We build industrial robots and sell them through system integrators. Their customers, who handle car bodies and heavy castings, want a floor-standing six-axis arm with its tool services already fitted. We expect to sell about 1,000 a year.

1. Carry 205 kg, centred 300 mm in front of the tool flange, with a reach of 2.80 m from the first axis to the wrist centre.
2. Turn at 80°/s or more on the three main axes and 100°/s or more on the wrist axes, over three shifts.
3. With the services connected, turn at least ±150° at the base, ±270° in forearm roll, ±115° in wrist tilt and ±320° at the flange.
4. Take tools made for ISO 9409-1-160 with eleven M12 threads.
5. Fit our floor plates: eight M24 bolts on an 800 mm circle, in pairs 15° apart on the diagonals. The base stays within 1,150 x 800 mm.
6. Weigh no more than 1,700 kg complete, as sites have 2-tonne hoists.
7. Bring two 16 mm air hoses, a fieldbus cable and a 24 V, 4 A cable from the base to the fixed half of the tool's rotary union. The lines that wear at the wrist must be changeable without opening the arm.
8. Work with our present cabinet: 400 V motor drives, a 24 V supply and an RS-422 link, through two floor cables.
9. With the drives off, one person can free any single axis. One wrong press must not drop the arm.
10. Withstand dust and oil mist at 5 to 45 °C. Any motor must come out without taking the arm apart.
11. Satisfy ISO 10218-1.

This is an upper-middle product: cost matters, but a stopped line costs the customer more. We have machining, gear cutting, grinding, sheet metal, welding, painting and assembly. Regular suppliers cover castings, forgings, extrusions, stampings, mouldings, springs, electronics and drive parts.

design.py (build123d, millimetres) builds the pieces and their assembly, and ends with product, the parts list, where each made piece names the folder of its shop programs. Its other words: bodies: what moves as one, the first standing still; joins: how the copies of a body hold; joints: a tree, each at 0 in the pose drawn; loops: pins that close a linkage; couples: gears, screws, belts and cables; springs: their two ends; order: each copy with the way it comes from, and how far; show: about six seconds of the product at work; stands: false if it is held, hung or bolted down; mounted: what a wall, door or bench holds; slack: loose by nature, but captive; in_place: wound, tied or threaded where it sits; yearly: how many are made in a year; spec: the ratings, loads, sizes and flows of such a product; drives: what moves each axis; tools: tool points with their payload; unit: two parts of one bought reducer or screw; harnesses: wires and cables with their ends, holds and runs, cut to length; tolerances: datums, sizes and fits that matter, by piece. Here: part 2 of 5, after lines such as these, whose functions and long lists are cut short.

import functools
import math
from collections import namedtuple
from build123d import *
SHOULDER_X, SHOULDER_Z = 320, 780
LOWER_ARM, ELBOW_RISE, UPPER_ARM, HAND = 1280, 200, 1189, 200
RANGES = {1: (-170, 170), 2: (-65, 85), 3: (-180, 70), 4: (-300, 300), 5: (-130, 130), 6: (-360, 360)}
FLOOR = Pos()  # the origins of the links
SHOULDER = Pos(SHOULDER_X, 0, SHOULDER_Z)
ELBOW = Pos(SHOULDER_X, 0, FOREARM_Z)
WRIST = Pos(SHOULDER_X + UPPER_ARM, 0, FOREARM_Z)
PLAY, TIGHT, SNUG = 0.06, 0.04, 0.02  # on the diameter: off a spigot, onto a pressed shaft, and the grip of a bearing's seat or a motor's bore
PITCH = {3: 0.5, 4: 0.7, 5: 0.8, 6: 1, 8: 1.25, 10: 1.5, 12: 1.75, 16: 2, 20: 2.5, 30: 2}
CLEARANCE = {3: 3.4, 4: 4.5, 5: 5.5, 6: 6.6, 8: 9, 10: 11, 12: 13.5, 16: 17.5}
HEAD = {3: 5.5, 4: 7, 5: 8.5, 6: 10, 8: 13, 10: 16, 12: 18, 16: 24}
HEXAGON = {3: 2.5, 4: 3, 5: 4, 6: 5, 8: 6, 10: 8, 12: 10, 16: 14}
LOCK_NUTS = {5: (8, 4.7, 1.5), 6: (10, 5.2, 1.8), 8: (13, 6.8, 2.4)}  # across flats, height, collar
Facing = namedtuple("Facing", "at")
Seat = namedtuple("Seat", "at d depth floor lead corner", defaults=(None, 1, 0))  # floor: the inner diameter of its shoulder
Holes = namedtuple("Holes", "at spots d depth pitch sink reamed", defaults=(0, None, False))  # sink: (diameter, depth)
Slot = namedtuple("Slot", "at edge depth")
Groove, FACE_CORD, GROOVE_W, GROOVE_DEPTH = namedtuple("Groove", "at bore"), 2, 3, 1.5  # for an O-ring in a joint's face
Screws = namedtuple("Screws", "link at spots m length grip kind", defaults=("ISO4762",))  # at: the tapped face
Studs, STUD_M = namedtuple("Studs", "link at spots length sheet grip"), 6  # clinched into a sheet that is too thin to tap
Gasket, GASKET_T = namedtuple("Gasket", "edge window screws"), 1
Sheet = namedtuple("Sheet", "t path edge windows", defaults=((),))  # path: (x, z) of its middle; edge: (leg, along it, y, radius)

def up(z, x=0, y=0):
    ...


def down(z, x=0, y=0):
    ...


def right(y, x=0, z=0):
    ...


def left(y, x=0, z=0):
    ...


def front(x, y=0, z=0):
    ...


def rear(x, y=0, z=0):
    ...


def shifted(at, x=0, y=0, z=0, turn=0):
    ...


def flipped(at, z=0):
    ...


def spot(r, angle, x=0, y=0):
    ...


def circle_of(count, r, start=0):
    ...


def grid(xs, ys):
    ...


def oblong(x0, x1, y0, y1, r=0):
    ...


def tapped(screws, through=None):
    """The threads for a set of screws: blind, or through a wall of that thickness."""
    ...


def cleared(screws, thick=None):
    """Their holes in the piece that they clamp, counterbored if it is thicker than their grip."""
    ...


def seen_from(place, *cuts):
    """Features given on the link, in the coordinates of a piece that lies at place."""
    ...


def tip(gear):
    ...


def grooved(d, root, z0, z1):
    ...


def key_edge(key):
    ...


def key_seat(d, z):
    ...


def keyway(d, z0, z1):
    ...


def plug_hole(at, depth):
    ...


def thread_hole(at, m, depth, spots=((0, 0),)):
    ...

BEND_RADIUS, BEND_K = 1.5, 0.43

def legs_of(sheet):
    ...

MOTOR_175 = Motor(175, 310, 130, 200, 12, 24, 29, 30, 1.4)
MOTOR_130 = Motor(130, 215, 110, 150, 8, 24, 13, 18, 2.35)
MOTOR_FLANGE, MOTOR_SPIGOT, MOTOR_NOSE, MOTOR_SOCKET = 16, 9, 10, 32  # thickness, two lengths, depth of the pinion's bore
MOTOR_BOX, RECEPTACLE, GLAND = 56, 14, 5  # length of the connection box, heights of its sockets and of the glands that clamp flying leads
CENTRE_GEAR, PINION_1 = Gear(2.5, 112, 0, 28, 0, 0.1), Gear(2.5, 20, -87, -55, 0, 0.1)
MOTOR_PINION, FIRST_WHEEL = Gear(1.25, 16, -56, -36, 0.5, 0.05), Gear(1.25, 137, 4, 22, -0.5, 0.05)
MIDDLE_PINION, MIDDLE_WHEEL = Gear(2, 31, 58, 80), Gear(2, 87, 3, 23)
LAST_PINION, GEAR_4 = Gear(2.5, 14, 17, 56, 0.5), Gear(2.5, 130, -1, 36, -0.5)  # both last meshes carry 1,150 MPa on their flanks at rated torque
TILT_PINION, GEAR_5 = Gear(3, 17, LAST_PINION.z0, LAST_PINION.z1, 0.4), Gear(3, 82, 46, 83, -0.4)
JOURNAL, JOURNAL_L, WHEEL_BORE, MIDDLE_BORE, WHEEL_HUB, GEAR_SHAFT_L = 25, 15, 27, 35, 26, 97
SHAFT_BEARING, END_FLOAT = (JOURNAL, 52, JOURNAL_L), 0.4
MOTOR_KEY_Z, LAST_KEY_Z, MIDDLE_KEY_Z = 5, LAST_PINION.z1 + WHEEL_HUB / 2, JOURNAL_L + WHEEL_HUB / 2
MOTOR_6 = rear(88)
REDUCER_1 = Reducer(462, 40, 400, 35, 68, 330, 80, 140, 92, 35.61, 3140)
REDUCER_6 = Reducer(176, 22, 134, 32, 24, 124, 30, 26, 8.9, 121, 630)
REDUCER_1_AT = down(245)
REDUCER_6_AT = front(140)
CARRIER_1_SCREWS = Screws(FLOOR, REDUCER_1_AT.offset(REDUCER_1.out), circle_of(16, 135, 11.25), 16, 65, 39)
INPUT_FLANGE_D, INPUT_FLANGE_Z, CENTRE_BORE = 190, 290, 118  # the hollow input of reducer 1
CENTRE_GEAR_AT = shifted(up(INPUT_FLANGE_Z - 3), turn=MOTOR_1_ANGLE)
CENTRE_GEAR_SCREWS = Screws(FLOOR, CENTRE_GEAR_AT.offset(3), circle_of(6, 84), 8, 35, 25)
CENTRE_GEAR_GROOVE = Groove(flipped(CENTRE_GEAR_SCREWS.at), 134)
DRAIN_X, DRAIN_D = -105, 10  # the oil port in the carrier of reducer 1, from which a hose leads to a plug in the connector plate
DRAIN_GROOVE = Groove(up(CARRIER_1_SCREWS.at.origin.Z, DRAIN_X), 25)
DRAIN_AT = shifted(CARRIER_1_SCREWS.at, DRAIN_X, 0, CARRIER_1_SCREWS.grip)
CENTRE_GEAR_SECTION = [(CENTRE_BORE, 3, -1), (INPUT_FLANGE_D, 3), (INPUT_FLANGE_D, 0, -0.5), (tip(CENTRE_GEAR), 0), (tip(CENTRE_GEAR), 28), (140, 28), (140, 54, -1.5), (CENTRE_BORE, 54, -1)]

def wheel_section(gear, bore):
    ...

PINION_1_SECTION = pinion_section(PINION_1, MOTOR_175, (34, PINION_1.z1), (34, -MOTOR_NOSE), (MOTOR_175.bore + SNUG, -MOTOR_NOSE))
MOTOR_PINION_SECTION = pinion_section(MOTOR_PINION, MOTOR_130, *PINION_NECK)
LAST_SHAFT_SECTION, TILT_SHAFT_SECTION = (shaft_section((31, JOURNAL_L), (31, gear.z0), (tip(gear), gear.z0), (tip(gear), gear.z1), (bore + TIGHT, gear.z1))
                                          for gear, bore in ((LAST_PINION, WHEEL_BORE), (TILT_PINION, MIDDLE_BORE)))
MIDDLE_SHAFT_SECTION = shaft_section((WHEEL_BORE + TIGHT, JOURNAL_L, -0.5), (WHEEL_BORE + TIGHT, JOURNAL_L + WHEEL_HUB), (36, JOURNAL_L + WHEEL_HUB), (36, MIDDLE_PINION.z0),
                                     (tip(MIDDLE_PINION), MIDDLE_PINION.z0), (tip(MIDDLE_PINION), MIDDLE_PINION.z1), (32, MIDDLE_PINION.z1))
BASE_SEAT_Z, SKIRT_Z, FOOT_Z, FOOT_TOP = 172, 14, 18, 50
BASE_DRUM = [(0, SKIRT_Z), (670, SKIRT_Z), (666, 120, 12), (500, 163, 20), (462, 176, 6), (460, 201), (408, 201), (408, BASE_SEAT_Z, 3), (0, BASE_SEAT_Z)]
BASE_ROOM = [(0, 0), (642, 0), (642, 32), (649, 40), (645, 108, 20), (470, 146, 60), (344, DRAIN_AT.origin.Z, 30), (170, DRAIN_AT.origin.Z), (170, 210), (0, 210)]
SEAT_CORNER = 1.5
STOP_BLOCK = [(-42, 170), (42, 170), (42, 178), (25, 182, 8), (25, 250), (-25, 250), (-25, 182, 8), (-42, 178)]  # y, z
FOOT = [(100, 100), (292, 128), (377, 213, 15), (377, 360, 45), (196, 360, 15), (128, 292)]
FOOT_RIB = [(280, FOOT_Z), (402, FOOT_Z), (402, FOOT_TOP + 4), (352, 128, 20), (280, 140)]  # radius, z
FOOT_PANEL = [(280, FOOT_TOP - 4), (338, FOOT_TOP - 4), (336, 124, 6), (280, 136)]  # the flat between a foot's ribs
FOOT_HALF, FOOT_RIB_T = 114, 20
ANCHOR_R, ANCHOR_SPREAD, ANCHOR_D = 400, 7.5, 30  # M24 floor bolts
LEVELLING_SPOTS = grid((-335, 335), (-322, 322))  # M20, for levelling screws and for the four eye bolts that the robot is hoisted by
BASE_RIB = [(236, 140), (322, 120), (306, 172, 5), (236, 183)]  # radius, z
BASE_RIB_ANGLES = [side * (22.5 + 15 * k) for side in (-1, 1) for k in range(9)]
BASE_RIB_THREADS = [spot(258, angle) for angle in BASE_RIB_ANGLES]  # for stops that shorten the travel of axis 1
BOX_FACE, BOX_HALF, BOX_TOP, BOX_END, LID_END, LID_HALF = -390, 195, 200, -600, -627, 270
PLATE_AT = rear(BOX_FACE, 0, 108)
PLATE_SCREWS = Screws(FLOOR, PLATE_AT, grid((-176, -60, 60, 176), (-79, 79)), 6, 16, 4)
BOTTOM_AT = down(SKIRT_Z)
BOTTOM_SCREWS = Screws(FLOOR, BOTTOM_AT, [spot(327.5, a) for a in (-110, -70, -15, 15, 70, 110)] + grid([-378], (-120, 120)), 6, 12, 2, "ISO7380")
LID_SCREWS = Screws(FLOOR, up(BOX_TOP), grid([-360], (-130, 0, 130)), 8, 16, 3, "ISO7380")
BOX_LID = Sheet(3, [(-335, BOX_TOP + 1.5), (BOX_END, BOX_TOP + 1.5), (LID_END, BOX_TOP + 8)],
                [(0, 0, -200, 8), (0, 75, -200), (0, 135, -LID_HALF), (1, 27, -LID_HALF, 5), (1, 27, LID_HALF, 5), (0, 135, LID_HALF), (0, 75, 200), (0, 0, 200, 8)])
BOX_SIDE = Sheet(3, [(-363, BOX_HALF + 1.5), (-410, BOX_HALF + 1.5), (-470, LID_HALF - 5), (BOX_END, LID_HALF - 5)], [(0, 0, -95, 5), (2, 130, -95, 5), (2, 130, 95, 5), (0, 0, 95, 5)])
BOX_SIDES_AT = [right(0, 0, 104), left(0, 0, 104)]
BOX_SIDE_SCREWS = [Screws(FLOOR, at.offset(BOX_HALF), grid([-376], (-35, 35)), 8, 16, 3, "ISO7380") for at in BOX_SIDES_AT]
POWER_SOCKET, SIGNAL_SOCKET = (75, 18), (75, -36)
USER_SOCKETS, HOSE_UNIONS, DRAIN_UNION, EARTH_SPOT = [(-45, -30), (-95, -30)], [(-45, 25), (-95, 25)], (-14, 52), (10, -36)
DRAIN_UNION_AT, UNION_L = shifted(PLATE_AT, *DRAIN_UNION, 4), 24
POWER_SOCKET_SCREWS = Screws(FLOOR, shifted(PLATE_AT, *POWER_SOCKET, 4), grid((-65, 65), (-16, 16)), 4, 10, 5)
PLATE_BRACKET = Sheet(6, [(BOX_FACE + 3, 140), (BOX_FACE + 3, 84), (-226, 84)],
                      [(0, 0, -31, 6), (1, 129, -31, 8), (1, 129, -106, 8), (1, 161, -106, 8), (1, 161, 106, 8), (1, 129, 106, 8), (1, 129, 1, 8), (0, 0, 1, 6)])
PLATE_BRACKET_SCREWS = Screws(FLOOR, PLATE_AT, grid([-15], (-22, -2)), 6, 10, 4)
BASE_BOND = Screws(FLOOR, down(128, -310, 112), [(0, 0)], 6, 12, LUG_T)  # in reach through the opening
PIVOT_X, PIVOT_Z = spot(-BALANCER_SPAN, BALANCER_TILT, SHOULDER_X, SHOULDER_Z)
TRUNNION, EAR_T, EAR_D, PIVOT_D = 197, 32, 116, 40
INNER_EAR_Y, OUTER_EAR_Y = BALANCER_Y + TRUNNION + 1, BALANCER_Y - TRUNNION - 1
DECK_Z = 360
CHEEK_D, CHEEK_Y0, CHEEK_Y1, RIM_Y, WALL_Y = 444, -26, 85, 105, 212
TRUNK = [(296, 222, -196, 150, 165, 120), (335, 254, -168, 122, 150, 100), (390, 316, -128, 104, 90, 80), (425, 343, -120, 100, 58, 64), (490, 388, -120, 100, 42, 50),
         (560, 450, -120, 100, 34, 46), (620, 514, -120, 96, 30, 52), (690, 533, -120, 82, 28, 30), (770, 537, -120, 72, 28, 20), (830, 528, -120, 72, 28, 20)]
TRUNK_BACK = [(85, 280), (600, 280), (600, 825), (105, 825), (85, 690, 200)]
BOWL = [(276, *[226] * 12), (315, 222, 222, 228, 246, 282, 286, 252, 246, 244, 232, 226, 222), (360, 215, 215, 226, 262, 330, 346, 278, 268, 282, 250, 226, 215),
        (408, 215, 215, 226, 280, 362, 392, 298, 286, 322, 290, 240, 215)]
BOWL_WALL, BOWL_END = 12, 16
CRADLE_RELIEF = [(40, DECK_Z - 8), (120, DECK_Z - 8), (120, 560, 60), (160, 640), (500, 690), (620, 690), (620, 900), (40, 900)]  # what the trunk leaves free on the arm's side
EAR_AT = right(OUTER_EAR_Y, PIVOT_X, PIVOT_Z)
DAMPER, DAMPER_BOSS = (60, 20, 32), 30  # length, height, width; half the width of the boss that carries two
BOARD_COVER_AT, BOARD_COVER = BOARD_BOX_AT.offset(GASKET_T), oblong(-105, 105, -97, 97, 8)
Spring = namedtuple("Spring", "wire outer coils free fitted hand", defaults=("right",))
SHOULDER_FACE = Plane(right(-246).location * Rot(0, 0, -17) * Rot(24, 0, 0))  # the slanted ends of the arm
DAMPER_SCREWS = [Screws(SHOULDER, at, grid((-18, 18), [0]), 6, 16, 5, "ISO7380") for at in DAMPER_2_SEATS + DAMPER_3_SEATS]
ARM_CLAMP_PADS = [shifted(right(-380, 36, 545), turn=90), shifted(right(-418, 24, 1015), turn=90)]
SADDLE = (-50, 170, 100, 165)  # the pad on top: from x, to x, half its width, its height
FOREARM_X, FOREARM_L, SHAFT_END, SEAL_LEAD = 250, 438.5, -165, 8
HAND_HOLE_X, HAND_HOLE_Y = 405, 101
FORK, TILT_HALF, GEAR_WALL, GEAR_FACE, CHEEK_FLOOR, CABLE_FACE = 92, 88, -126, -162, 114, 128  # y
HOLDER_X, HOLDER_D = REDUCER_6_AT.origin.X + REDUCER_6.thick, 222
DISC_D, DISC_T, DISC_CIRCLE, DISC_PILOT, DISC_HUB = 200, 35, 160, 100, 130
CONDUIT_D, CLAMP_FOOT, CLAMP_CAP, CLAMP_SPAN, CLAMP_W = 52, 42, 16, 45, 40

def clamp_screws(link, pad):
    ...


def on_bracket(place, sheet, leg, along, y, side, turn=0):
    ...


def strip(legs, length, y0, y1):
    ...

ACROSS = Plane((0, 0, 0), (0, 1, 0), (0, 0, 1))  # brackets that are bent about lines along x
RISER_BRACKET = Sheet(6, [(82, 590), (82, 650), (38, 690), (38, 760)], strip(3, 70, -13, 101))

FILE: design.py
RISER_SCREWS = Screws(FLOOR, rear(85, 44, 612), grid((-30, 30), [0]), 8, 16, 6)
HOOP_AT = shifted(ACROSS, 0, -PIVOT_X)
HOOP = Sheet(6, [(OUTER_EAR_Y - EAR_T - 3, 480), (OUTER_EAR_Y - EAR_T - 3, 745), (-320, 882), (-125, 882), (5, 845)],
             [(0, 0, -10, 8), (0, 75, -25, 5), (0, 88, -75, 8), (0, 122, -75, 8), (0, 150, 32, 10), (0, 235, -10), (3, 45, -10), (3, 70, -37), (3, 130, -37, 8), (3, 130, 77, 8), (3, 70, 77), (3, 45, 50), (0, 235, 50), (0, 160, 78, 20), (0, 0, 30, 8)])
HOOP_SCREWS = Screws(FLOOR, EAR_AT.offset(EAR_T), [(5, -70), (55, -50)], 10, 20, 6)
LOW_BRACKET_AT = shifted(ACROSS, 0, 20)
LOW_PAD_Z = 395  # the barrel swings down over this bracket's foot and screws as the arm leans back
LOW_BRACKET = Sheet(6, [(-165, LOW_PAD_Z + 3), (-240, LOW_PAD_Z + 3), (-385, 475), (-520, 475)], strip(3, 135, -35, 35))
LOW_BRACKET_SCREWS = Screws(FLOOR, up(LOW_PAD_Z, -20, -198), grid((-18, 18), [0]), 10, 20, 6)
ELBOW_BRACKET_AT = shifted(ACROSS, 0, -187)
ELBOW_BRACKET = Sheet(6, [(-143, 28), (-143, 121), (-240, 121)], [(0, 0, -120, 8), (0, 60, -203, 8), (1, 97, -203, 8), (1, 97, -83, 8), (0, 60, -83, 5), (0, 60, 32, 8), (0, 0, 32, 8)])
ELBOW_BRACKET_SCREWS = Screws(ELBOW, right(-140, 187, 55), grid((-18, 18), [0]), 8, 16, 6)

# The retraction unit, about the middle of its U
RETRACTOR_Y = 25
RETRACTOR_AT = Plane(Pos(-255, RETRACTOR_Y, 338) * Rot(0, 4, 0))
RETRACTOR_LEG, LEG_HALF, RETRACTOR_WALL, RETRACTOR_BLEND, OUTLET_X, INLET_X = 115, 42, 3.5, 2, 605, 435
RETRACTOR_H, RETRACTOR_FOOT = 38, 58  # from the parting: the flat case, and the feet under it
RETRACTOR_PANEL = (oblong(28, 350, -RETRACTOR_LEG, 144, 26), 47)  # the step in lid and tray, and its height
COLLAR_L = 26
SPRING_TUBE, INLET_COLLAR = [(98, 28, 14), (98, OUTLET_X + COLLAR_L, 5.5)], [(80, INLET_X - 18, 5.5), (80, INLET_X + COLLAR_L, 5.5)]  # the long leg and the short one
LID_PADS = [*(oblong(x, x + 72, y - 14, y + 14, 9) for x, y in grid((118, 478), (-RETRACTOR_LEG - 25, -RETRACTOR_LEG + 25))), oblong(244, 306, 88, 126, 9)]
TRAY_FEET = [oblong(112, 250, -152, -78, 12), oblong(478, 556, -152, -78, 12), oblong(112, 230, 30, 78, 12), oblong(370, 408, 26, 68, 12)]
RETRACTOR_LUG = RETRACTOR_LEG + LEG_HALF + 9
RETRACTOR_LUGS = [*((*spot(RETRACTOR_LUG, a), a) for a in (150, 215)), *((x, -RETRACTOR_LUG - 7, -90) for x in (60, 302, 540)), *((x, RETRACTOR_LUG, 90) for x in (100, 380)), (540, -57, 90)]  # x, y, the way it points
RETRACTOR_SCREWS = Screws(ELBOW, RETRACTOR_AT.offset(-RETRACTOR_WALL), [lug[:2] for lug in RETRACTOR_LUGS], 5, 16, 2 * RETRACTOR_WALL)
RETRACTOR_GATE = (RETRACTOR_LUGS[3][0], RETRACTOR_LUGS[3][1] - 7)
WASHER = (18, 6.4, 1.6)
TRAY_STUDS = Studs(ELBOW, RETRACTOR_AT.offset(-RETRACTOR_FOOT), [(228, -101), (530, -101), (213, 54), (389, 47)], 18, 4, RETRACTOR_WALL + WASHER[2])  # their nuts lie sunk in the feet
# A long coil spring lies round the conduit through the whole U, between the inlet's wall and the outlet ring. Axes 4 and 5 draw up to 620 of conduit out through it;
# the U then runs forward in the case as far as a round guide, and the spring, which pushes with 35 to 150 N, takes it back
GUIDE_X, GUIDE_R, GUIDE_T = 312, 80, 2.6
SPRING_ENDS = (INLET_X + COLLAR_L - RETRACTOR_WALL, OUTLET_X + 13)
RETRACTOR_SPRING = Spring(4, 68, 52, 1600, sum(SPRING_ENDS) + math.pi * RETRACTOR_LEG)
OUTLET_SEAT, OUTLET_D, OUTLET_BORE, LAST_COIL = 80, 96, 75, 84  # the spring's last coil is opened to sit on the ring
OUTLET_NECK, OUTLET_GROOVE = OUTLET_SEAT - 0.6, (COLLAR_L - RETRACTOR_WALL, COLLAR_L + 1)  # the spring presses the groove's rear flank against the case's wall
OUTLET_RING = [(OUTLET_BORE, 13, -0.5), (LAST_COIL, 13, -0.5), (LAST_COIL, OUTLET_GROOVE[0]), *((OUTLET_NECK, z) for z in OUTLET_GROOVE), (OUTLET_D, OUTLET_GROOVE[1], -0.5), (OUTLET_D, 58, 1), (92, 58), (OUTLET_BORE, 45, 40)]
CARRIER_AT = Plane(RETRACTOR_AT.location * Pos(0, -RETRACTOR_Y) * ACROSS.location)
CARRIER_SIDE = 121
CARRIER_OUTLINE = [(0, -200, 8), (16, -440, 8), (75, -450, 10), (80, -545, 8)]  # up from the lower edge, along
CARRIER_WINDOWS = [oblong(45, 105, -275, -225, 8), oblong(48, 105, -370, -300, 8), oblong(55, 105, -425, -395, 8)]
CARRIER = Sheet(4, [(-SADDLE[2] - 2, -RETRACTOR_FOOT - 2 - CARRIER_SIDE), (-SADDLE[2] - 2, -RETRACTOR_FOOT - 2), (SADDLE[2] + 2, -RETRACTOR_FOOT - 2), (SADDLE[2] + 2, -RETRACTOR_FOOT - 2 - CARRIER_SIDE)],
                [(0, *p) for p in CARRIER_OUTLINE] + [(2, CARRIER_SIDE - s, *rest) for s, *rest in CARRIER_OUTLINE[::-1]],
                [[(leg, CARRIER_SIDE - s if leg else s, *rest) for s, *rest in window] for leg in (0, 2) for window in CARRIER_WINDOWS])
CARRIER_SCREWS = [Screws(ELBOW, at, grid((SADDLE[0] + 20, SADDLE[1] - 20), [0]), 8, 20, 4) for at in (right(-SADDLE[2], 0, SADDLE[3] - 10), left(SADDLE[2], 0, SADDLE[3] - 10))]

# The holder round the tool flange: its own z is axis 6, its x runs along the rod
# Its ring is screwed to the case of reducer 6 and the flange turns freely in it, so axis 6 doesn't wind the conduit round the wrist.
# The loose ends go to the fixed half of the tool's rotary union
HOLDER_AT = shifted(front(HOLDER_X), turn=185)
HOLDER_T, HOLDER_FLOOR, HOLDER_BORE, HOLDER_PILOT, HOLDER_TIP = 36, 10, DISC_D + 2, REDUCER_6.spigot - 1.9, 250
HOLDER_RING = [(HOLDER_PILOT, 0), (HOLDER_D, 0, 8), (HOLDER_D, HOLDER_T, 3), (HOLDER_BORE, HOLDER_T), (HOLDER_BORE, HOLDER_FLOOR), (HOLDER_PILOT, HOLDER_FLOOR)]
HOLDER_SCREWS = Screws(WRIST, front(HOLDER_X), circle_of(6, 78), 6, 16, 4)
# The arm's back is keeled, to pass the wrist's cheek as far as both stops of axis 5: x, half its width, and the heights of its edges and its keel
HOLDER_FACE, HOLDER_ARM = 57, [(70, 62, 54, 28), (112, 33, 54, 28), (175, 24, 50, 30), (205, 13, 45, 33)]
HOLDER_KEEL = (-12, -2)  # its sides; the arm leans against axis 5, so the keel lies off its middle
HOLDER_ROD_D, HOLDER_ROD_Z, HOLDER_SOCKET = 25, 39, 55  # the rod is pressed into the arm's boss at its full diameter, where the retractor bends it by 50 MPa at most
HOLDER_BOSS = [(8, HOLDER_TIP - 76), (38, HOLDER_TIP - 60, 10), (38, HOLDER_TIP, 2)]
HOLDER_ROD = [(0, -HOLDER_SOCKET), (HOLDER_ROD_D + TIGHT, -HOLDER_SOCKET, -1.2), (HOLDER_ROD_D + TIGHT, 10), (HOLDER_ROD_D - PLAY, 10), (HOLDER_ROD_D - PLAY, 300, -2), (6, 300), (0, 297)]
HOLDER_PIN, HOLDER_PIN_Z = (6, 35), -44
ROD_BLOCK_AT = Plane(HOLDER_AT.location * Pos(505, 0, HOLDER_ROD_Z) * Rot(180, 0, 0))
ROD_BLOCK = [(-24, -24, 6), (24, -24, 6), (24, 28, 10), (56, 28, 4), (56, 48), (-56, 48), (-56, 28, 4), (-24, 28, 10)]
ROD_BLOCK_T = 40
ROD_BLOCK_SCREWS = Screws(WRIST, Plane(ROD_BLOCK_AT.location * right(-24).location), grid((-11, 11), [0]), 8, 12, 0.5 - PLAY / 2, "ISO4026")

CLAMP_PADS = [(FLOOR, on_bracket(Plane.XY, RISER_BRACKET, 2, 45, 44, 1)), (FLOOR, on_bracket(HOOP_AT, HOOP, 3, 100, 20, 1)), (FLOOR, on_bracket(LOW_BRACKET_AT, LOW_BRACKET, 2, 75, 0, -1, 90)),
              *((SHOULDER, at) for at in ARM_CLAMP_PADS), (ELBOW, on_bracket(ELBOW_BRACKET_AT, ELBOW_BRACKET, 1, 64, -143, -1))]
CLAMPS = [link * pad.offset(CLAMP_FOOT).location for link, pad in CLAMP_PADS]
CLAMP_SCREWS = [clamp_screws(link, pad) for link, pad in CLAMP_PADS]
# At the tool the conduit is held in a ball, which turns freely in its socket and tilts by 20 degrees, so that the wrist doesn't wring it
SWIVEL_D, SWIVEL_W, SWIVEL_FOOT, SWIVEL_SPAN, BALL_D, BALL_W = 100, 30, 52, 44, 74, 44
SWIVEL_PAD = shifted(Plane(ROD_BLOCK_AT.location * left(48).location), turn=90)
SWIVEL = WRIST * SWIVEL_PAD.offset(SWIVEL_FOOT).location
SWIVEL_SCREWS = Screws(WRIST, SWIVEL_PAD, grid([0], (-SWIVEL_SPAN, SWIVEL_SPAN)), 6, 80, SWIVEL_FOOT + CLAMP_CAP)
TOOL_PLUG_AT = Pos(2018.5, -500, 2080) * Rot(0, 14, 0)  # where its cable enters
# Wear rings: a point on the conduit, and its direction there
WEAR_RINGS = [((1191, -320, 2393), (0.82, -0.51, -0.26)), ((1317, -395, 2358), (0.86, -0.47, -0.2)), ((1422, -448, 2337), (0.9, -0.41, -0.15)), ((1547, -493, 2321), (0.96, -0.26, -0.08))]

# ---------------------------------------------------------------- Calibration seats, each on its link
# Two reamed holes lie side by side across each joint, and a gauge with two pins goes in only at zero. The tool flange's dowel hole serves axis 6.
DATUM_D, DATUM_DEPTH, DATUM_BOSS = 6, 10, 20
DATUMS = {"Base": [Plane(Rot(0, 0, 10) * front(250, 0, 184).location)],
          "Frame": [Plane(Rot(0, 0, 10) * front(244, 0, 262).location), front(SHOULDER_X + CHEEK_D / 2 + 2, -8, SHOULDER_Z)],
          "Lower arm": [front(202, -96), rear(-163, -232, LOWER_ARM)],
          "Elbow housing": [rear(-170, -160, -ELBOW_RISE), down(-139, 208)],
          "Forearm": [down(-104, FOREARM_X + 42)],
          "Wrist fork": [up(106, 0, 104)],
          "Tilt housing": [up(89)]}

# ---------------------------------------------------------------- Boards, on the inside of the frame's cover
COVER_T, BOARD_T, STANDOFF = 3, 1.6, 7
INSIDE = flipped(BOARD_COVER_AT)  # its x points forward, its y up
MEASURING_BOARD, MEASURING_HOLES = (108, 92), grid((-49, 49), (-41, 41))
BRAKE_BOARD, BRAKE_HOLES = (46, 140), grid((-18.5, 18.5), (-64, 8.3, 64))
MEASURING_AT, BRAKE_AT = shifted(INSIDE, 30, 27, STANDOFF), shifted(INSIDE, -59, 0, STANDOFF)
BUTTONS = [(0, 48 - 16 * k) for k in range(7)]  # the top one enables the other six
BOARD_SCREWS = [Screws(FLOOR, at, spots, 3, 6, BOARD_T, "ISO7045") for at, spots in ((MEASURING_AT, MEASURING_HOLES), (BRAKE_AT, BRAKE_HOLES))]
BOOT_AT, BOOT_T, GUARD_T, GUARD = shifted(BOARD_COVER_AT, -59, 0, COVER_T), 1.5, 5, oblong(-24, 24, -75, 75, 24)
BOOT_DOME, BOOT_HOLLOW = [(14, 0), (11, 4.8, 2)], [(11.6, 0), (9.3, 3.6, 1)]
GUARD_AT = BOOT_AT.offset(BOOT_T)
GUARD_SCREWS = Screws(FLOOR, BOOT_AT, grid([0], (-66, 66)), 3, 10, BOOT_T + GUARD_T, "ISO7380")
# The nets on the boards' connectors, from pin 1 on
LINK = ["+24V", "GND", "PE", "TX+", "TX-", "PE", "RX+", "RX-", "PE", "PE"]  # each pair has a pin for its screen's drain wire; the last pin earths the screens
BRAKE_SUPPLY = ["+24VIN", "0VB", "+24VRIN", "PTC0", "PTC6", "CHECK"]  # the stop circuit cuts the first feed; the second ends at a relay that is open unless the enabling button is held
RESOLVERS = {k: ["EXC+", "EXC-", "PE", f"SIN{k}+", f"SIN{k}-", "PE", f"COS{k}+", f"COS{k}-", "PE"] for k in RANGES}
BRAKES = {k: [f"BRAKE{k}", "0VB", f"PTC{k - 1}", f"PTC{k}"] for k in RANGES}  # the thermistors lie in series
SOCKET_AXES = {"brakes": {"J2": (1, 2), "J3": (3, 4, 5, 6)}, "resolvers": {"J2": (1, 2), "J3": (3, 4), "J6": (5, 6)}}

# ---------------------------------------------------------------- Cushioned clips of the harness: the cable runs along x, beside the screw toward +y
Clip = namedtuple("Clip", "holder link at d")
HUB_BRACKET = Sheet(4, [(83, 378), (83, 415), (42, 440), (42, 480)], strip(3, 40, -28, 22))
HUB_BRACKET_SCREWS = Screws(FLOOR, rear(85, -3, 394), grid((-9, 14), [0]), 6, 12, 4)
FOREARM_BRACKET_AT = shifted(ACROSS, 0, -HAND_HOLE_X)  # it holds the harness on axis 4
FOREARM_BRACKET = Sheet(COVER_T, [(HAND_HOLE_Y + GASKET_T - COVER_T / 2, 24), (HAND_HOLE_Y + GASKET_T - COVER_T / 2, -11.5), (-6, -11.5)],
                        [(0, 0, -26, 6), (1, 20, -26), (1, 106.5, -11, 6), (1, 106.5, 11, 6), (1, 20, 26), (0, 0, 26, 6)])
BRACKET_STUDS = Studs(ELBOW, right(HAND_HOLE_Y + GASKET_T, HAND_HOLE_X, 12), grid((-14, 14), [0]), 15, COVER_T, FOREARM_BRACKET.t)
CLIPS = {"base": Clip("Plate bracket", FLOOR, on_bracket(Plane.XY, PLATE_BRACKET, 1, 145, 95, 1, 180), 19),
         "hoses": Clip("Plate bracket", FLOOR, on_bracket(Plane.XY, PLATE_BRACKET, 1, 145, -95, 1), 33),
         "hub": Clip("Hub bracket", FLOOR, shifted(rear(40, -10, 465), turn=-90), 19),
         "battery": Clip("Board cover", FLOOR, shifted(INSIDE, 40, -29, turn=180), 33),
         "post": Clip("Frame", FLOOR, shifted(up(470, 130, -190), turn=90), 21),
         "shoulder": Clip("Shoulder cover", SHOULDER, shifted(SHOULDER_FACE, -11, 20, turn=-105), 21),
         "top": Clip("Elbow housing", ELBOW, shifted(up(142, 200, 0), turn=-90), 33),
         "case": Clip("Elbow housing", ELBOW, down(-138, -175, 270), 15),
         "forearm": Clip("Forearm bracket", ELBOW, shifted(up(-10, HAND_HOLE_X, 18.5), turn=180), 15),
         "fork": Clip("Wrist fork", WRIST, left(CHEEK_FLOOR, -265, 45), 9),
         "cheek": Clip("Wrist fork", WRIST, left(CHEEK_FLOOR, -140, 45), 7)}
CLIP_TAB = 2
CLIP_STUDS = {key: Studs(CLIPS[key].link, CLIPS[key].at, [(0, 0)], 15, HUB_BRACKET.t if key == "hub" else COVER_T, CLIP_TAB) for key in ("hub", "battery", "shoulder", "forearm")}
CLIP_SCREWS = {key: Screws(c.link, c.at, [(0, 0)], 6, 10, CLIP_TAB, "ISO7380") for key, c in CLIPS.items() if key not in CLIP_STUDS}
BATTERY_D, BATTERY_L = 33, 61


# ================================================================ Features
def rounded_edges(points):
    """The edges round (x, y, corner): a corner above 0 is a radius, below 0 a chamfer."""
    if sum(a[0] * b[1] - a[1] * b[0] for a, b in zip(points, [*points[1:], points[0]])) < 0:
        points = points[::-1]
    stops = []
    for before, here, after in zip([points[-1], *points], points, [*points[1:], points[0]]):
        p, size = Vector(*here[:2]), here[2] if len(here) > 2 else 0
        a, b = (Vector(*before[:2]) - p).normalized(), (Vector(*after[:2]) - p).normalized()
        half = math.radians(a.get_angle(b)) / 2
        back = size / math.tan(half) if size > 0 else -size
        crown = p + (a + b).normalized() * (size / math.sin(half) - size) if size > 0 else None
        stops.append((p + a * back, crown, p + b * back))
    found = []
    for (start, crown, end), (onward, _, _) in zip(stops, [*stops[1:], stops[0]]):
        if crown is not None:
            found.append(Edge.make_three_point_arc(start, crown, end))
        elif (end - start).length > 1e-6:
            found.append(Edge.make_line(start, end))
        if (onward - end).length > 1e-6:
            found.append(Edge.make_line(end, onward))
    return found


def outline(at, points):
    with BuildSketch(at) as sketch:
        make_face(rounded_edges(points))
    return sketch.sketch


def eased(rows, count):
    """Rows at even steps of their first number, on curves that pass through the given ones and never overshoot them."""
    rates = [[(v - u) / (b[0] - a[0]) for u, v in zip(a, b)] for a, b in zip(rows, rows[1:])]
    slopes = [rates[0], *([2 * p * q / (p + q) if p * q > 0 else 0 for p, q in zip(a, b)] for a, b in zip(rates, rates[1:])), rates[-1]]
    found = []
    for n in range(count - 1):
        at = rows[0][0] + (rows[-1][0] - rows[0][0]) * n / (count - 1)
        k = next(k for k in range(len(rates)) if (at - rows[k][0]) * (at - rows[k + 1][0]) <= 0)
        h = rows[k + 1][0] - rows[k][0]
        t = (at - rows[k][0]) / h
        found.append([(1 - t) ** 2 * ((1 + 2 * t) * a + t * h * p) + t * t * ((3 - 2 * t) * b + (t - 1) * h * q) for a, b, p, q in zip(rows[k], rows[k + 1], slopes[k], slopes[k + 1])])
    return [*found, rows[-1]]


def slab(at, points, depth, mode=Mode.ADD, taper=0):
    extrude(outline(at, points), abs(depth), at.z_dir * math.copysign(1, depth), taper=taper, mode=mode)


def boss(at, d, depth, mode=Mode.ADD, spots=((0, 0),), taper=0):
    with BuildSketch(at) as sketch:
        with Locations(*spots):
            Circle(d / 2)
    extrude(sketch.sketch, depth, taper=taper, mode=mode)


def drum(at, profile, mode=Mode.ADD):
    """A revolve about at's z through (diameter, z, corner)."""
    section = outline(Plane(at.origin, at.x_dir, -at.y_dir), [(d / 2, *rest) for d, *rest in profile])
    revolve(section, Axis(at.origin, at.z_dir), mode=mode)


def cushion(at, points, depth, edge, taper=0):
    """A block whose far edges are rounded."""
    with BuildPart() as block:
        slab(at, points, depth, taper=taper)
        fillet(block.faces().sort_by(Axis(at.origin, at.z_dir))[-1].edges(), edge)
    return block.part


def blend_in(solid, radius):
    """Adds the solid, and rounds the seam where it meets the piece."""
    add(solid)
    fillet(edges(Select.NEW).filter_by(lambda edge: edge.is_interior), radius)


def round_tool(at, profile):
    with BuildPart() as tool:
        drum(at, [(0, profile[0][1]), *profile, (0, profile[-1][1])])
    return tool.part


def machine(cuts):
    """Cuts the grooves and slots, bores the seats, with their lead-in chamfers, and drills and taps the holes."""
    for at, bore in (cut for cut in cuts if isinstance(cut, Groove)):
        drum(at, oblong(bore, bore + 2 * GROOVE_W, -GROOVE_DEPTH, 0), Mode.SUBTRACT)
    for slot in (cut for cut in cuts if isinstance(cut, Slot)):
        slab(slot.at, slot.edge, -slot.depth, Mode.SUBTRACT)
    for seat in (cut for cut in cuts if isinstance(cut, Seat)):
        mouth = [(seat.d + 2 * seat.lead, 0), (seat.d, -seat.lead)] if seat.lead else [(seat.d, 0)]
        add(round_tool(seat.at, [*mouth, (seat.d, -seat.depth, seat.corner)]), mode=Mode.SUBTRACT)
    drills = []
    for holes in (cut for cut in cuts if isinstance(cut, Holes)):
        steps = [(holes.sink[0], 0), (holes.sink[0], -holes.sink[1]), (holes.d, -holes.sink[1])] if holes.sink else [(holes.d, 0)]
        steps.append((holes.d, -holes.depth))
        if holes.pitch:
            steps += [(holes.d - holes.pitch, -holes.depth), (holes.d - holes.pitch, -holes.depth - 2 * holes.pitch)]
        drill = round_tool(Plane.XY, steps)
        drills += [holes.at.location * Pos(x, y) * drill for x, y in holes.spots]
    if drills:
        add(drills, mode=Mode.SUBTRACT)


def tooth_edges(gear):
    """Involute teeth of 20 degrees, one of them on +x."""
    pitch_r, pressure = gear.module * gear.teeth / 2, math.radians(20)
    base_r, tip_r = pitch_r * math.cos(pressure), tip(gear) / 2
    root_r = tip_r - 2.25 * gear.module
    thick = gear.module * (math.pi / 2 + 2 * gear.shift * math.tan(pressure)) - gear.thinned

    def flank(r, side, k):
        roll = math.acos(min(base_r / r, 1))
        half = thick / 2 / pitch_r + math.tan(pressure) - pressure - math.tan(roll) + roll
        return Vector(*spot(r, 360 * k / gear.teeth + side * math.degrees(half)))

    foot_r, found, arcs = max(base_r, root_r), [], 1 if gear.teeth > 40 else 3
    radii = [math.sqrt(foot_r ** 2 + (tip_r ** 2 - foot_r ** 2) * (n / 2 / arcs) ** (1 if arcs == 1 else 1.5)) for n in range(2 * arcs + 1)]
    for k in range(gear.teeth):
        for side in (-1, 1):
            found += [Edge.make_three_point_arc(*(flank(r, side, k) for r in radii[2 * n:2 * n + 3])) for n in range(arcs)]
            if foot_r > root_r:
                found.append(Edge.make_line(flank(root_r, side, k), flank(foot_r, side, k)))
        found.append(Edge.make_line(flank(tip_r, -1, k), flank(tip_r, 1, k)))
        found.append(Edge.make_line(flank(root_r, 1, k), flank(root_r, -1, k + 1)))
    return found


def cut_teeth(gear):
    with BuildSketch(up(gear.z0)) as gaps:
        add(Face(Wire.make_circle(tip(gear) / 2 + 2), [Wire.combine(tooth_edges(gear._replace(shift=gear.shift - 0.002)))[0]]))
    extrude(gaps.sketch, gear.z1 - gear.z0, (0, 0, 1), clean=False, mode=Mode.SUBTRACT)


def turned(profile, cuts=(), gear=None):
    with BuildPart() as piece:
        drum(Plane.XY, profile)
        machine(cuts)
        if gear:
            cut_teeth(gear)
    return piece.part


def blank_of(sheet):
    zeros = [leg.zero for leg in legs_of(sheet)]
    with BuildSketch() as blank:
        for k, points in enumerate([sheet.edge, *sheet.windows]):
            make_face(rounded_edges([(zeros[leg] + along, *rest) for leg, along, *rest in points]), Mode.SUBTRACT if k else Mode.ADD)
    return blank.sketch


def folded(sheet, cuts):
    blank, legs = blank_of(sheet), legs_of(sheet)
    with BuildPart() as piece:
        for leg in legs:
            with BuildSketch(leg.at) as strip:
                add(blank)
                with Locations(((leg.start + leg.end) / 2, 0)):
                    Rectangle(leg.end - leg.start, 9000, mode=Mode.INTERSECT)
            flange = extrude(amount=sheet.t, dir=leg.at.z_dir)
            if leg.angle:
                height = sheet.t * (1 + BEND_RADIUS) if leg.angle > 0 else -sheet.t * BEND_RADIUS
                hinge = Axis(leg.at.from_local_coords((leg.end, 0, height)), leg.at.y_dir * -math.copysign(1, leg.angle))
                revolve(flange.faces().group_by(Axis(leg.at.origin, leg.at.x_dir))[-1], hinge, abs(leg.angle))
        machine(cuts)
    return piece.part


def datum_bosses(name, place=Plane.XY):
    for at in DATUMS[name]:
        boss(Plane(place.location.inverse() * at.location), DATUM_BOSS, -DATUM_DEPTH - (12 if name == "Base" else 6))


def datum_holes(name):
    return [Holes(at, [(0, 0)], DATUM_D, DATUM_DEPTH, reamed=True) for at in DATUMS[name]]


def gasket_of(gasket):
    return plate(gasket.edge, GASKET_T, [Holes(up(GASKET_T), gasket.screws.spots, CLEARANCE[gasket.screws.m], GASKET_T)], [gasket.window])


def plate(points, t, cuts, windows=()):
    with BuildPart() as piece:
        slab(Plane.XY, points, t)
        for window in windows:
            slab(Plane.XY, window, t, Mode.SUBTRACT)
        machine(cuts)
    return piece.part


# ================================================================ Motors
def motor_section(motor, inset=0):
    """Square, with a channel for a screw at each corner."""
    half, notch = motor.square / 2 - inset, motor.circle / 2 / math.sqrt(2) - HEAD[motor.m] / 2 - 2
    corner = [(half, notch, -4), (notch, notch, 6), (notch, half, -4)]
    return [(*spot(math.hypot(x, y), math.degrees(math.atan2(y, x)) + 90 * k), r) for k in range(4) for x, y, r in corner]


def motor_inside(motor):
    """Diameters of stator, air gap and shaft."""
    shield = motor.length - MOTOR_BOX
    return motor.square - 18, round(0.52 * motor.square), motor.bore + 14, shield - 46, shield - 38, shield - 10, shield


def receptacles(motor, outlet):
    """The mouths for power and for the resolver. Inside the sealed wrist, motor 5 has angled headers on its lid and motor 6 flying leads"""
    if outlet == "headers":
        return [front(-30, y, motor.length + 6) for y in (-16, 12)]
    if outlet == "leads":
        return [front(motor.square / 2 + GLAND, y, MOTOR_6.origin.X) for y in (-9, 10)]
    return [front(motor.square / 2 + RECEPTACLE, y, motor.length - MOTOR_BOX / 2) for y in (-16, 20)]


def motor_housing(motor, outlet):
    stator, _, shaft, _, _, shield, box = motor_inside(motor)
    half = motor.square / 2
    with BuildPart() as housing:
        slab(Plane.XY, oblong(-half, half, -half, half, 12), MOTOR_FLANGE)
        slab(up(MOTOR_FLANGE), motor_section(motor, 2), box - MOTOR_FLANGE)
        slab(up(MOTOR_FLANGE + 14), motor_section(motor), box - MOTOR_FLANGE - 17)
        slab(up(box), motor_section(motor), MOTOR_BOX - 6)
        slab(up(motor.length - 6), motor_section(motor, 2), 6)  # lid of the connection box
        boss(up(motor.length), 8, 2, spots=[spot(0.8 * half, 90 * k + a) for k in range(4) for a in (-27, 27)])
        drum(Plane.XY, [(0, 0), (motor.spigot - PLAY, 0), (motor.spigot - PLAY, -2.5), (motor.spigot - 4.8, -2.5), (motor.spigot - 4.8, -6.5),
                        (motor.spigot - PLAY, -6.5), (motor.spigot - PLAY, -MOTOR_SPIGOT, -0.8), (0, -MOTOR_SPIGOT)])
        drum(Plane.XY, [(0, -MOTOR_SPIGOT), (shaft + PLAY, -MOTOR_SPIGOT), (shaft + PLAY, 20), (stator, 20), (stator, shield), (shaft + PLAY, shield),
                        (shaft + PLAY, box), (stator, box), (stator, motor.length - 5), (0, motor.length - 5)], Mode.SUBTRACT)
        boss(Plane.XY, CLEARANCE[motor.m], MOTOR_FLANGE, Mode.SUBTRACT, circle_of(4, motor.circle / 2, 45))
        for at, d, w in zip(receptacles(motor, outlet), (26, 15), (10, 8.5)):
            if outlet == "sockets":
                boss(at, d, -RECEPTACLE)
            else:
                slab(at, oblong(-w, w, -6, 6), -GLAND if outlet == "leads" else -RECEPTACLE)
    return housing.part


def tube(outer, bore, z0, z1, corner=0):
    return turned([(bore, z0), (outer, z0, corner), (outer, z1, corner), (bore, z1)])


def motor_stator(motor):
    stator, gap, _, end, *_ = motor_inside(motor)
    return turned([(gap + 6, 22), (stator - 12, 22, 4), (stator - 12, 34), (stator, 34), (stator, end - 12), (stator - 12, end - 12), (stator - 12, end, 4), (gap + 6, end),
                   (gap + 6, end - 12), (gap + 2, end - 12), (gap + 2, 34), (gap + 6, 34)])


def motor_rotor(motor):
    _, gap, shaft, end, _, _, box = motor_inside(motor)
    return turned([(0, MOTOR_SOCKET - MOTOR_NOSE), (motor.bore, MOTOR_SOCKET - MOTOR_NOSE), (motor.bore, -MOTOR_NOSE, -0.5), (shaft, -MOTOR_NOSE), (shaft, 20.1), (shaft + 6, 20.1), (shaft + 6, 34), (gap, 34),
                   (gap, end - 12), (shaft, end - 12), (shaft, box + 0.1), (shaft + 6, box + 0.1), (shaft + 6, box + 22), (0, box + 22)],
                  [keyway(motor.bore, -MOTOR_NOSE, MOTOR_SOCKET - MOTOR_NOSE)])


def motor_brake(motor):
    stator, _, shaft, _, brake, shield, _ = motor_inside(motor)
    return turned([(shaft + 1, brake), (stator - 8, brake), (stator - 8, brake + 4), (stator - 22, brake + 4), (stator - 22, brake + 8), (stator - 8, brake + 8), (stator - 8, shield), (shaft + 1, shield)])


def motor_resolver(motor):
    _, _, shaft, *_, box = motor_inside(motor)
    return tube(shaft + 34, shaft + 7, box, box + 22, 2)


@functools.cache
def make_motor(motor, part, outlet="sockets"):
    return motor_housing(motor, outlet) if part == "housing" else {"stator": motor_stator, "rotor": motor_rotor, "brake": motor_brake, "resolver": motor_resolver}[part](motor)


# ================================================================ Reducers
def holder_threads(r):
    return seen_from(REDUCER_6_AT, tapped(HOLDER_SCREWS)) * (r is REDUCER_6)

def make_reducer_case(r, at, screws):
    spigot, race = r.spigot - PLAY, r.carrier + PLAY
    return turned([(race, -r.sunk), (spigot, -r.sunk, -1), (spigot, -12), (r.spigot - 4.8, -12), (r.spigot - 4.8, -8), (spigot, -8), (spigot, 0), (r.flange, 0, -1), (r.flange, r.thick, -2),
                   (r.spigot - 2, r.thick), (r.spigot - 2, r.nose, -1), (race, r.nose), (race, 15), (race + 4, 15), (race + 4, 5), (race, 5)],
                  seen_from(at, cleared(screws, r.thick)) + holder_threads(r))


def make_reducer_carrier(r, at, screws):
    """With its crankshafts, cycloid discs and main bearings, which aren't drawn."""
    hollow = [(r.bore, r.out), (r.bore, 30.05), (r.bore + 8, 30.05), (r.bore + 8, 19.95), (r.bore, 19.95)] if r is REDUCER_1 else [(0, r.out), (0, r.out - 10), (r.bore, r.out - 10)]
    port = [Holes(up(r.out), [(DRAIN_X, 0)], DRAIN_D, r.out + r.sunk)] * (r is REDUCER_1)
    return turned([(r.bore, 3 - r.sunk), (r.carrier, 3 - r.sunk, -1), (r.carrier, 5.05), (r.carrier + 4, 5.05), (r.carrier + 4, 14.95), (r.carrier, 14.95), (r.carrier, r.nose),
                   (r.carrier - PLAY, r.nose), (r.carrier - PLAY, r.out, -SEAT_CORNER), *hollow], seen_from(at, tapped(screws)) + port)


def make_reducer_input(r, motor, reach):
    """The sun gear's shaft, about its motor's flange; reach is from there to its tip."""
    end = MOTOR_SOCKET - MOTOR_NOSE - 2
    return turned([(0, -reach), (r.bore - 1, -reach, -1), (r.bore - 1, 18 - reach, -1), (motor.bore + 8, 18 - reach), (motor.bore + 8, -MOTOR_NOSE),
                   (motor.bore + SNUG, -MOTOR_NOSE), (motor.bore + SNUG, end, -1), (0, end)], [key_seat(motor.bore, MOTOR_KEY_Z)])


def make_reducer_1_input():
    top = REDUCER_1_AT.origin.Z - INPUT_FLANGE_Z
    return turned([(CENTRE_BORE, top), (INPUT_FLANGE_D - PLAY, top, -0.5), (INPUT_FLANGE_D - PLAY, 2.9 - REDUCER_1.sunk), (REDUCER_1.bore - PLAY, 2.9 - REDUCER_1.sunk), (REDUCER_1.bore - PLAY, 20),
                   (REDUCER_1.bore + 7, 20), (REDUCER_1.bore + 7, 30), (CENTRE_BORE, 30)],
                  seen_from(REDUCER_1_AT, tapped(CENTRE_GEAR_SCREWS, 11)))


# ================================================================ Gears
def make_centre_gear():
    return turned(CENTRE_GEAR_SECTION, centre_gear_cuts(), CENTRE_GEAR)


def centre_gear_cuts():
    return seen_from(CENTRE_GEAR_AT, cleared(CENTRE_GEAR_SCREWS), CENTRE_GEAR_GROOVE)


def make_axis_1_pinion():
    return turned(PINION_1_SECTION, [key_seat(MOTOR_175.bore, MOTOR_KEY_Z)], PINION_1)


@functools.cache
def make_motor_pinion():
    return turned(MOTOR_PINION_SECTION, [key_seat(MOTOR_130.bore, MOTOR_KEY_Z)], MOTOR_PINION)


@functools.cache
def make_first_wheel():
    return turned(wheel_section(FIRST_WHEEL, WHEEL_BORE), [keyway(WHEEL_BORE, 0, WHEEL_HUB)], FIRST_WHEEL)


def make_middle_wheel():
    return turned(wheel_section(MIDDLE_WHEEL, MIDDLE_BORE), [keyway(MIDDLE_BORE, 0, WHEEL_HUB)], MIDDLE_WHEEL)


def make_middle_pinion_shaft():
    return turned(MIDDLE_SHAFT_SECTION, [key_seat(WHEEL_BORE, MIDDLE_KEY_Z)], MIDDLE_PINION)


def make_last_pinion_shaft():
    return turned(LAST_SHAFT_SECTION, [key_seat(WHEEL_BORE, LAST_KEY_Z)], LAST_PINION)


def make_tilt_pinion_shaft():
    return turned(TILT_SHAFT_SECTION, [key_seat(MIDDLE_BORE, LAST_KEY_Z)], TILT_PINION)


def meshed(at, gear, mate_at, mate):
    """Turns a gear at that place until its teeth lie in the gaps of its mate."""
    here, there = mate_at.to_local_coords(at.origin), at.to_local_coords(mate_at.origin)
    past = math.atan2(here.Y, here.X) / math.tau * mate.teeth % 1
    return shifted(at, turn=math.degrees(math.atan2(there.Y, there.X)) + (0.5 + past * at.z_dir.dot(mate_at.z_dir)) * 360 / gear.teeth)


# ================================================================ Standard parts
@functools.cache
def make_screw(kind, m, length):
    shank = [(0, -length), (m, -length, -min(0.6, 0.12 * m)), (m, 0)]
    top = {"ISO4762": m, "ISO7380": 0.55 * m, "ISO7045": 0.8 * m, "TAPPING": 0.8 * m, "ISO4026": 0}[kind]
    with BuildPart() as screw:
        if kind == "ISO4762":
            drum(Plane.XY, [*shank, (HEAD[m], 0), (HEAD[m], top, -0.1 * m), (0, top)])
        elif kind == "ISO7380":
            drum(Plane.XY, [*shank, (1.75 * m, 0), (1.75 * m, 0.08 * m), (1.58 * m, 0.22 * m), (0.75 * m, top), (0, top)])
        elif top:
            drum(Plane.XY, [*shank, (1.87 * m, 0), (1.87 * m, 0.36 * m), (1.1 * m, top), (0, top)])
        else:
            drum(Plane.XY, [*shank, (0, 0)])
        with BuildSketch(up(top)):
            RegularPolygon((HEXAGON[m] if kind == "ISO4762" else 0.5 * m) / 2, 6, major_radius=False)
        extrude(amount=-(0.55 if kind == "ISO4762" else 0.35) * m, mode=Mode.SUBTRACT)
    return screw.part


@functools.cache
def make_bearing_ring(size, outer, sealed=False):
    """One ring of a rolling bearing (bore, outside, width); the inner one carries the row of balls or rollers."""
    bore, outside, width = size
    pitch, ball = (bore + outside) / 2, 0.26 * (outside - bore)
    with BuildPart() as ring:
        if outer:
            drum(Plane.XY, [(pitch + 0.6 * ball, 0), (outside, 0, -0.5), (outside, width, -0.5), (pitch + 0.6 * ball, width)])
            for z in (0.5, width - 2) * sealed:
                drum(Plane.XY, oblong(pitch - 0.6 * ball + 0.1, pitch + ball, z, z + 1.5))
        else:
            drum(Plane.XY, [(bore, 0, -0.5), (pitch - 0.6 * ball, 0), (pitch - 0.6 * ball, width), (bore, width, -0.5)])
        with Locations((0, 0, width / 2)):
            Torus(pitch / 2, ball / 2 + 0.1 * outer, mode=Mode.SUBTRACT if outer else Mode.ADD)
    return ring.part


@functools.cache
def make_roller_ring(outer):
    """One ring of an NJ 205. The outer one carries the rollers; the inner one has one rib, toward +z."""
    bore, outside, width = SHAFT_BEARING
    if outer:
        return turned([(43.8, 0), (outside, 0, -0.5), (outside, width, -0.5), (43.8, width), *grooved(43.8, 31.54, width - 3, 3)])
    return turned([(bore, 0, -0.5), (31.5, 0, -0.5), (31.5, width - 3), (34.7, width - 3), (34.7, width), (bore, width, -0.5)])


@functools.cache
def make_lip_seal(shaft, outside, width):
    """The air side is z = 0."""
    room = outside - shaft
    return turned([(shaft + 0.3 * room, 0), (outside, 0, -0.6), (outside, width, -0.6), (shaft + 0.72 * room, width), (shaft + 0.72 * room, 0.28 * width), (shaft + 0.4 * room, 0.28 * width),
                   (shaft + 0.4 * room, 0.95 * width), (shaft + 0.25 * room, 0.95 * width), (shaft, 0.72 * width), (shaft + 0.25 * room, 0.28 * width)])


@functools.cache
def make_o_ring(bore):
    """A cord of 3, in its groove on a spigot of that diameter."""
    with BuildPart() as ring:
        Torus(bore / 2 - 1.2, 1.5)
    return ring.part


def make_face_ring(bore):
    with BuildPart() as ring:
        Torus((bore + FACE_CORD) / 2, FACE_CORD / 2)
    return ring.part


@functools.cache
def make_oil_plug():
    with BuildPart() as plug:
        drum(Plane.XY, [(0, -12), (16, -12, -1), (16, 0), (21, 0), (21, 3, -0.5), (0, 3)])
        with BuildSketch(up(3)):
            RegularPolygon(4, 6, major_radius=False)
        extrude(amount=-7.5, mode=Mode.SUBTRACT)
    return plug.part


@functools.cache
def make_damper():
    length, height, width = DAMPER
    with BuildPart() as damper:
        add(cushion(Plane.XY, oblong(-length / 2, length / 2, -width / 2, width / 2, 4), height, 2))
        machine(seen_from(DAMPER_SCREWS[0].at, cleared(DAMPER_SCREWS[0], height)))
    return damper.part


@functools.cache
def make_wrist_damper(d, height, m, stud):
    return turned([(0, -stud), (m, -stud, -0.6), (m, 0), (d, 0), (d, 3), (d - 3, height, 3), (0, height)])


@functools.cache
def make_key(key):
    return plate(key_edge(key), key.height, ())


@functools.cache
def make_stud(length):
    return turned([(0, 0), (STUD_M, 0), (STUD_M, length, -0.6), (0, length)])


@functools.cache
def make_lock_nut(m):
    flats, height, collar = LOCK_NUTS[m]
    with BuildPart() as nut:
        with BuildSketch():
            RegularPolygon(flats / 2, 6, major_radius=False)
        extrude(amount=height)
        boss(up(height), 0.94 * flats, collar, taper=20)
        Hole(m / 2)
    return nut.part


@functools.cache
def make_dowel(d=6, length=20):
    return turned([(0, 0), (d, 0, -d / 10), (d, length, -d / 10), (0, length)])


# ================================================================ Base
@functools.cache
def base_casting():
    with BuildPart() as base:
        drum(Plane.XY, BASE_DRUM)
        for sx, sy in grid((-1, 1), (-1, 1)):
            add(cushion(up(FOOT_Z), [(sx * x, sy * y, *r) for x, y, *r in FOOT], FOOT_TOP - FOOT_Z, 4))
        with BuildPart(mode=Mode.PRIVATE) as foot:
            slab(up(0), oblong(ANCHOR_R - 42, ANCHOR_R + 34, -88, 88, 37), FOOT_Z + 1)
            for y in (FOOT_HALF, FOOT_RIB_T - FOOT_HALF):
                slab(right(y), FOOT_RIB, FOOT_RIB_T)
            slab(right(FOOT_HALF - 1), FOOT_PANEL, 2 * FOOT_HALF - 2)
        add([Rot(0, 0, 45 + 90 * k) * foot.part for k in range(4)])
        rib = extrude(outline(right(14), BASE_RIB), 28, (0, -1, 0), mode=Mode.PRIVATE)
        add([Rot(0, 0, angle) * rib for angle in BASE_RIB_ANGLES])
        slab(front(BOX_FACE + 1), [(-180, SKIRT_Z), (180, SKIRT_Z), (176, 180, 20), (-176, 180, 20)], 175)  # cable tunnel
        slab(front(BOX_FACE), [(-BOX_HALF, SKIRT_Z), (BOX_HALF, SKIRT_Z), (BOX_HALF, BOX_TOP, 8), (-BOX_HALF, BOX_TOP, 8)], 55)
        with BuildPart():  # stop of axis 1
            slab(right(50), [(-325, 170), (-250, 170), (-255, 250, 8), (-315, 250, 8)], 100)
            slab(front(-330), STOP_BLOCK, 90, Mode.INTERSECT)
        slab(up(SKIRT_Z), [(250, -68), (327, -68), (327, 68), (250, 68)], 116)
        with BuildPart(mode=Mode.SUBTRACT):
            drum(Plane.XY, BASE_ROOM)
            slab(front(BOX_FACE + 24), [(-162, 0), (162, 0), (162, 150, 12), (-162, 150, 12)], 140)
            slab(front(BOX_FACE), oblong(-162, 162, 42, 172, 12), 40)
            slab(up(30), oblong(250, 340, -68, 68, 10), 140, Mode.SUBTRACT)
        slab(up(45), [(264, -46, 10), (345, -54), (345, 54), (264, 46, 10)], 140, Mode.SUBTRACT)  # pocket under the stop pin
        boss(BASE_BOND.at, 26, -24)
        datum_bosses("Base")
    return base.part


def base_cuts():
    anchors = [spot(ANCHOR_R, 45 + 90 * k + side * ANCHOR_SPREAD) for k in range(4) for side in (-1, 1)]
    return [Facing(down(0)), Facing(CARRIER_1_SCREWS.at.offset(CARRIER_1_SCREWS.grip)), Seat(up(BASE_SEAT_Z), REDUCER_1.carrier, 7, 170, corner=SEAT_CORNER), cleared(CARRIER_1_SCREWS),
            Holes(down(0), anchors, ANCHOR_D, FOOT_TOP + 1), Holes(down(0), circle_of(2, ANCHOR_R, 45), 25, FOOT_TOP + 1, reamed=True), thread_hole(up(FOOT_TOP), 20, FOOT_TOP - FOOT_Z + 6, LEVELLING_SPOTS),
            thread_hole(up(182), 12, 20, BASE_RIB_THREADS), DRAIN_GROOVE, Holes(DRAIN_AT, [(0, 0)], 20, CARRIER_1_SCREWS.grip - 2, 1.5), Facing(BASE_BOND.at),
            *(tapped(s) for s in (PLATE_SCREWS, BOTTOM_SCREWS, LID_SCREWS, *BOX_SIDE_SCREWS, BASE_BOND)), *datum_holes("Base")]


def make_base():
    with BuildPart() as base:
        add(base_casting())
        machine(base_cuts())
    return base.part


def connector_plate_cuts():
    return [*seen_from(PLATE_AT, cleared(PLATE_SCREWS), cleared(PLATE_BRACKET_SCREWS), tapped(POWER_SOCKET_SCREWS, 4)), Holes(up(4), [SIGNAL_SOCKET, *USER_SOCKETS, *HOSE_UNIONS, DRAIN_UNION], 20, 7, 1.5), Holes(up(4), [EARTH_SPOT], 8, 7, PITCH[8])]


def make_connector_plate():
    x, y = POWER_SOCKET
    return plate(oblong(-188, 188, -89, 89, 8), 4, connector_plate_cuts(), [oblong(x - 56, x + 56, y - 18, y + 18, 3)])


def plate_bracket_cuts():
    return [tapped(PLATE_BRACKET_SCREWS, PLATE_BRACKET.t), *clip_holes("Plate bracket")]


def make_plate_bracket():
    return folded(PLATE_BRACKET, plate_bracket_cuts())


def bottom_plate_cuts():
    return seen_from(BOTTOM_AT, cleared(BOTTOM_SCREWS))


def make_bottom_plate():
    with BuildPart() as bottom:
        with BuildSketch():
            Circle(335)
            with Locations((BOX_FACE / 2, 0)):
                RectangleRounded(-BOX_FACE, 360, 8)
        extrude(amount=2)
        machine(bottom_plate_cuts())
    return bottom.part


def box_lid_cuts():
    return [cleared(LID_SCREWS)]


def make_box_lid():
    return folded(BOX_LID, box_lid_cuts())


def box_side_cuts():
    return seen_from(BOX_SIDES_AT[0], cleared(BOX_SIDE_SCREWS[0]))


@functools.cache
def make_box_side():
    return folded(BOX_SIDE, box_side_cuts())


def make_power_socket():
    with BuildPart() as socket:
        slab(Plane.XY, oblong(-70, 70, -22, 22, 4), 5)
        slab(Plane.XY, oblong(-60, 60, -21, 21, 5), 29)
        slab(up(10), oblong(-56, 56, -17, 17, 3), 19, Mode.SUBTRACT)
        slab(Plane.XY, oblong(-54, 54, -17, 17, 3), -16)
        boss(Plane.XY, CLEARANCE[4], 5, Mode.SUBTRACT, POWER_SOCKET_SCREWS.spots)
    return socket.part


@functools.cache
def make_round_socket():
    return turned([(0, -16), (18, -16), (18, -6), (20, -6), (20, 0), (28, 0), (28, 5), (23, 5), (23, 24), (19, 24), (19, 10), (0, 10)])


def union_of(nose, cuts=()):
    with BuildPart() as union:
        drum(Plane.XY, [(0, -16), (13, -16), (13, -6), (20, -6), (20, 0), (nose, 0), (nose, UNION_L, -1), (0, UNION_L)])
        with BuildSketch():
            RegularPolygon(13.5, 6, major_radius=False)
        extrude(amount=8)
        Hole(4.5)
        machine(cuts)
    return union.part


@functools.cache
def make_hose_union():
    return union_of(21)


def make_drain_union():
    return union_of(24, [plug_hole(up(UNION_L), 14)])


# ================================================================ Frame
def stop_block(hub, angle, r, side, width, depth, mode=Mode.ADD, reach=20, buttress=40):
    """The lug that a damper meets when its boss stands at that angle. Its back slopes out toward the hub."""
    near = DAMPER_BOSS + DAMPER[1]
    slab(shifted(hub, turn=angle), [(r - 70, side * near, 5), (r + reach, side * near, 5), (r + reach, side * (near + width), 5), (r - 70, side * (near + width + buttress), 5)], depth, mode)


def frame_trunk():
    with BuildPart() as trunk:
        loft([outline(up(z), [(30, y0), (x, y0, r0), (x, y1, r1), (30, y1)]) for z, x, y0, y1, r0, r1 in eased(TRUNK, 15)])
        slab(right(250), TRUNK_BACK, 500, Mode.INTERSECT)
        slab(right(CHEEK_Y0 + 5), CRADLE_RELIEF, 200, Mode.SUBTRACT)
    return trunk.part


def bowl_section(row, wall=0):
    z, *radii = row
    with BuildSketch(up(z + 0.5 * wall)) as section:
        make_face(Edge.make_spline([spot(r - wall, 30 * k + 90) for k, r in enumerate(radii)], periodic=True, parameters=list(range(len(radii) + 1))))
    return section.sketch


def frame_bowl():
    with BuildPart() as bowl:
        loft([bowl_section(row) for row in BOWL])
        with BuildPart(mode=Mode.SUBTRACT):
            loft([bowl_section(row, BOWL_WALL) for row in BOWL])
            split(bisect_by=up(DECK_Z - 12))
        split(bisect_by=right(BOWL_END))
    return bowl.part
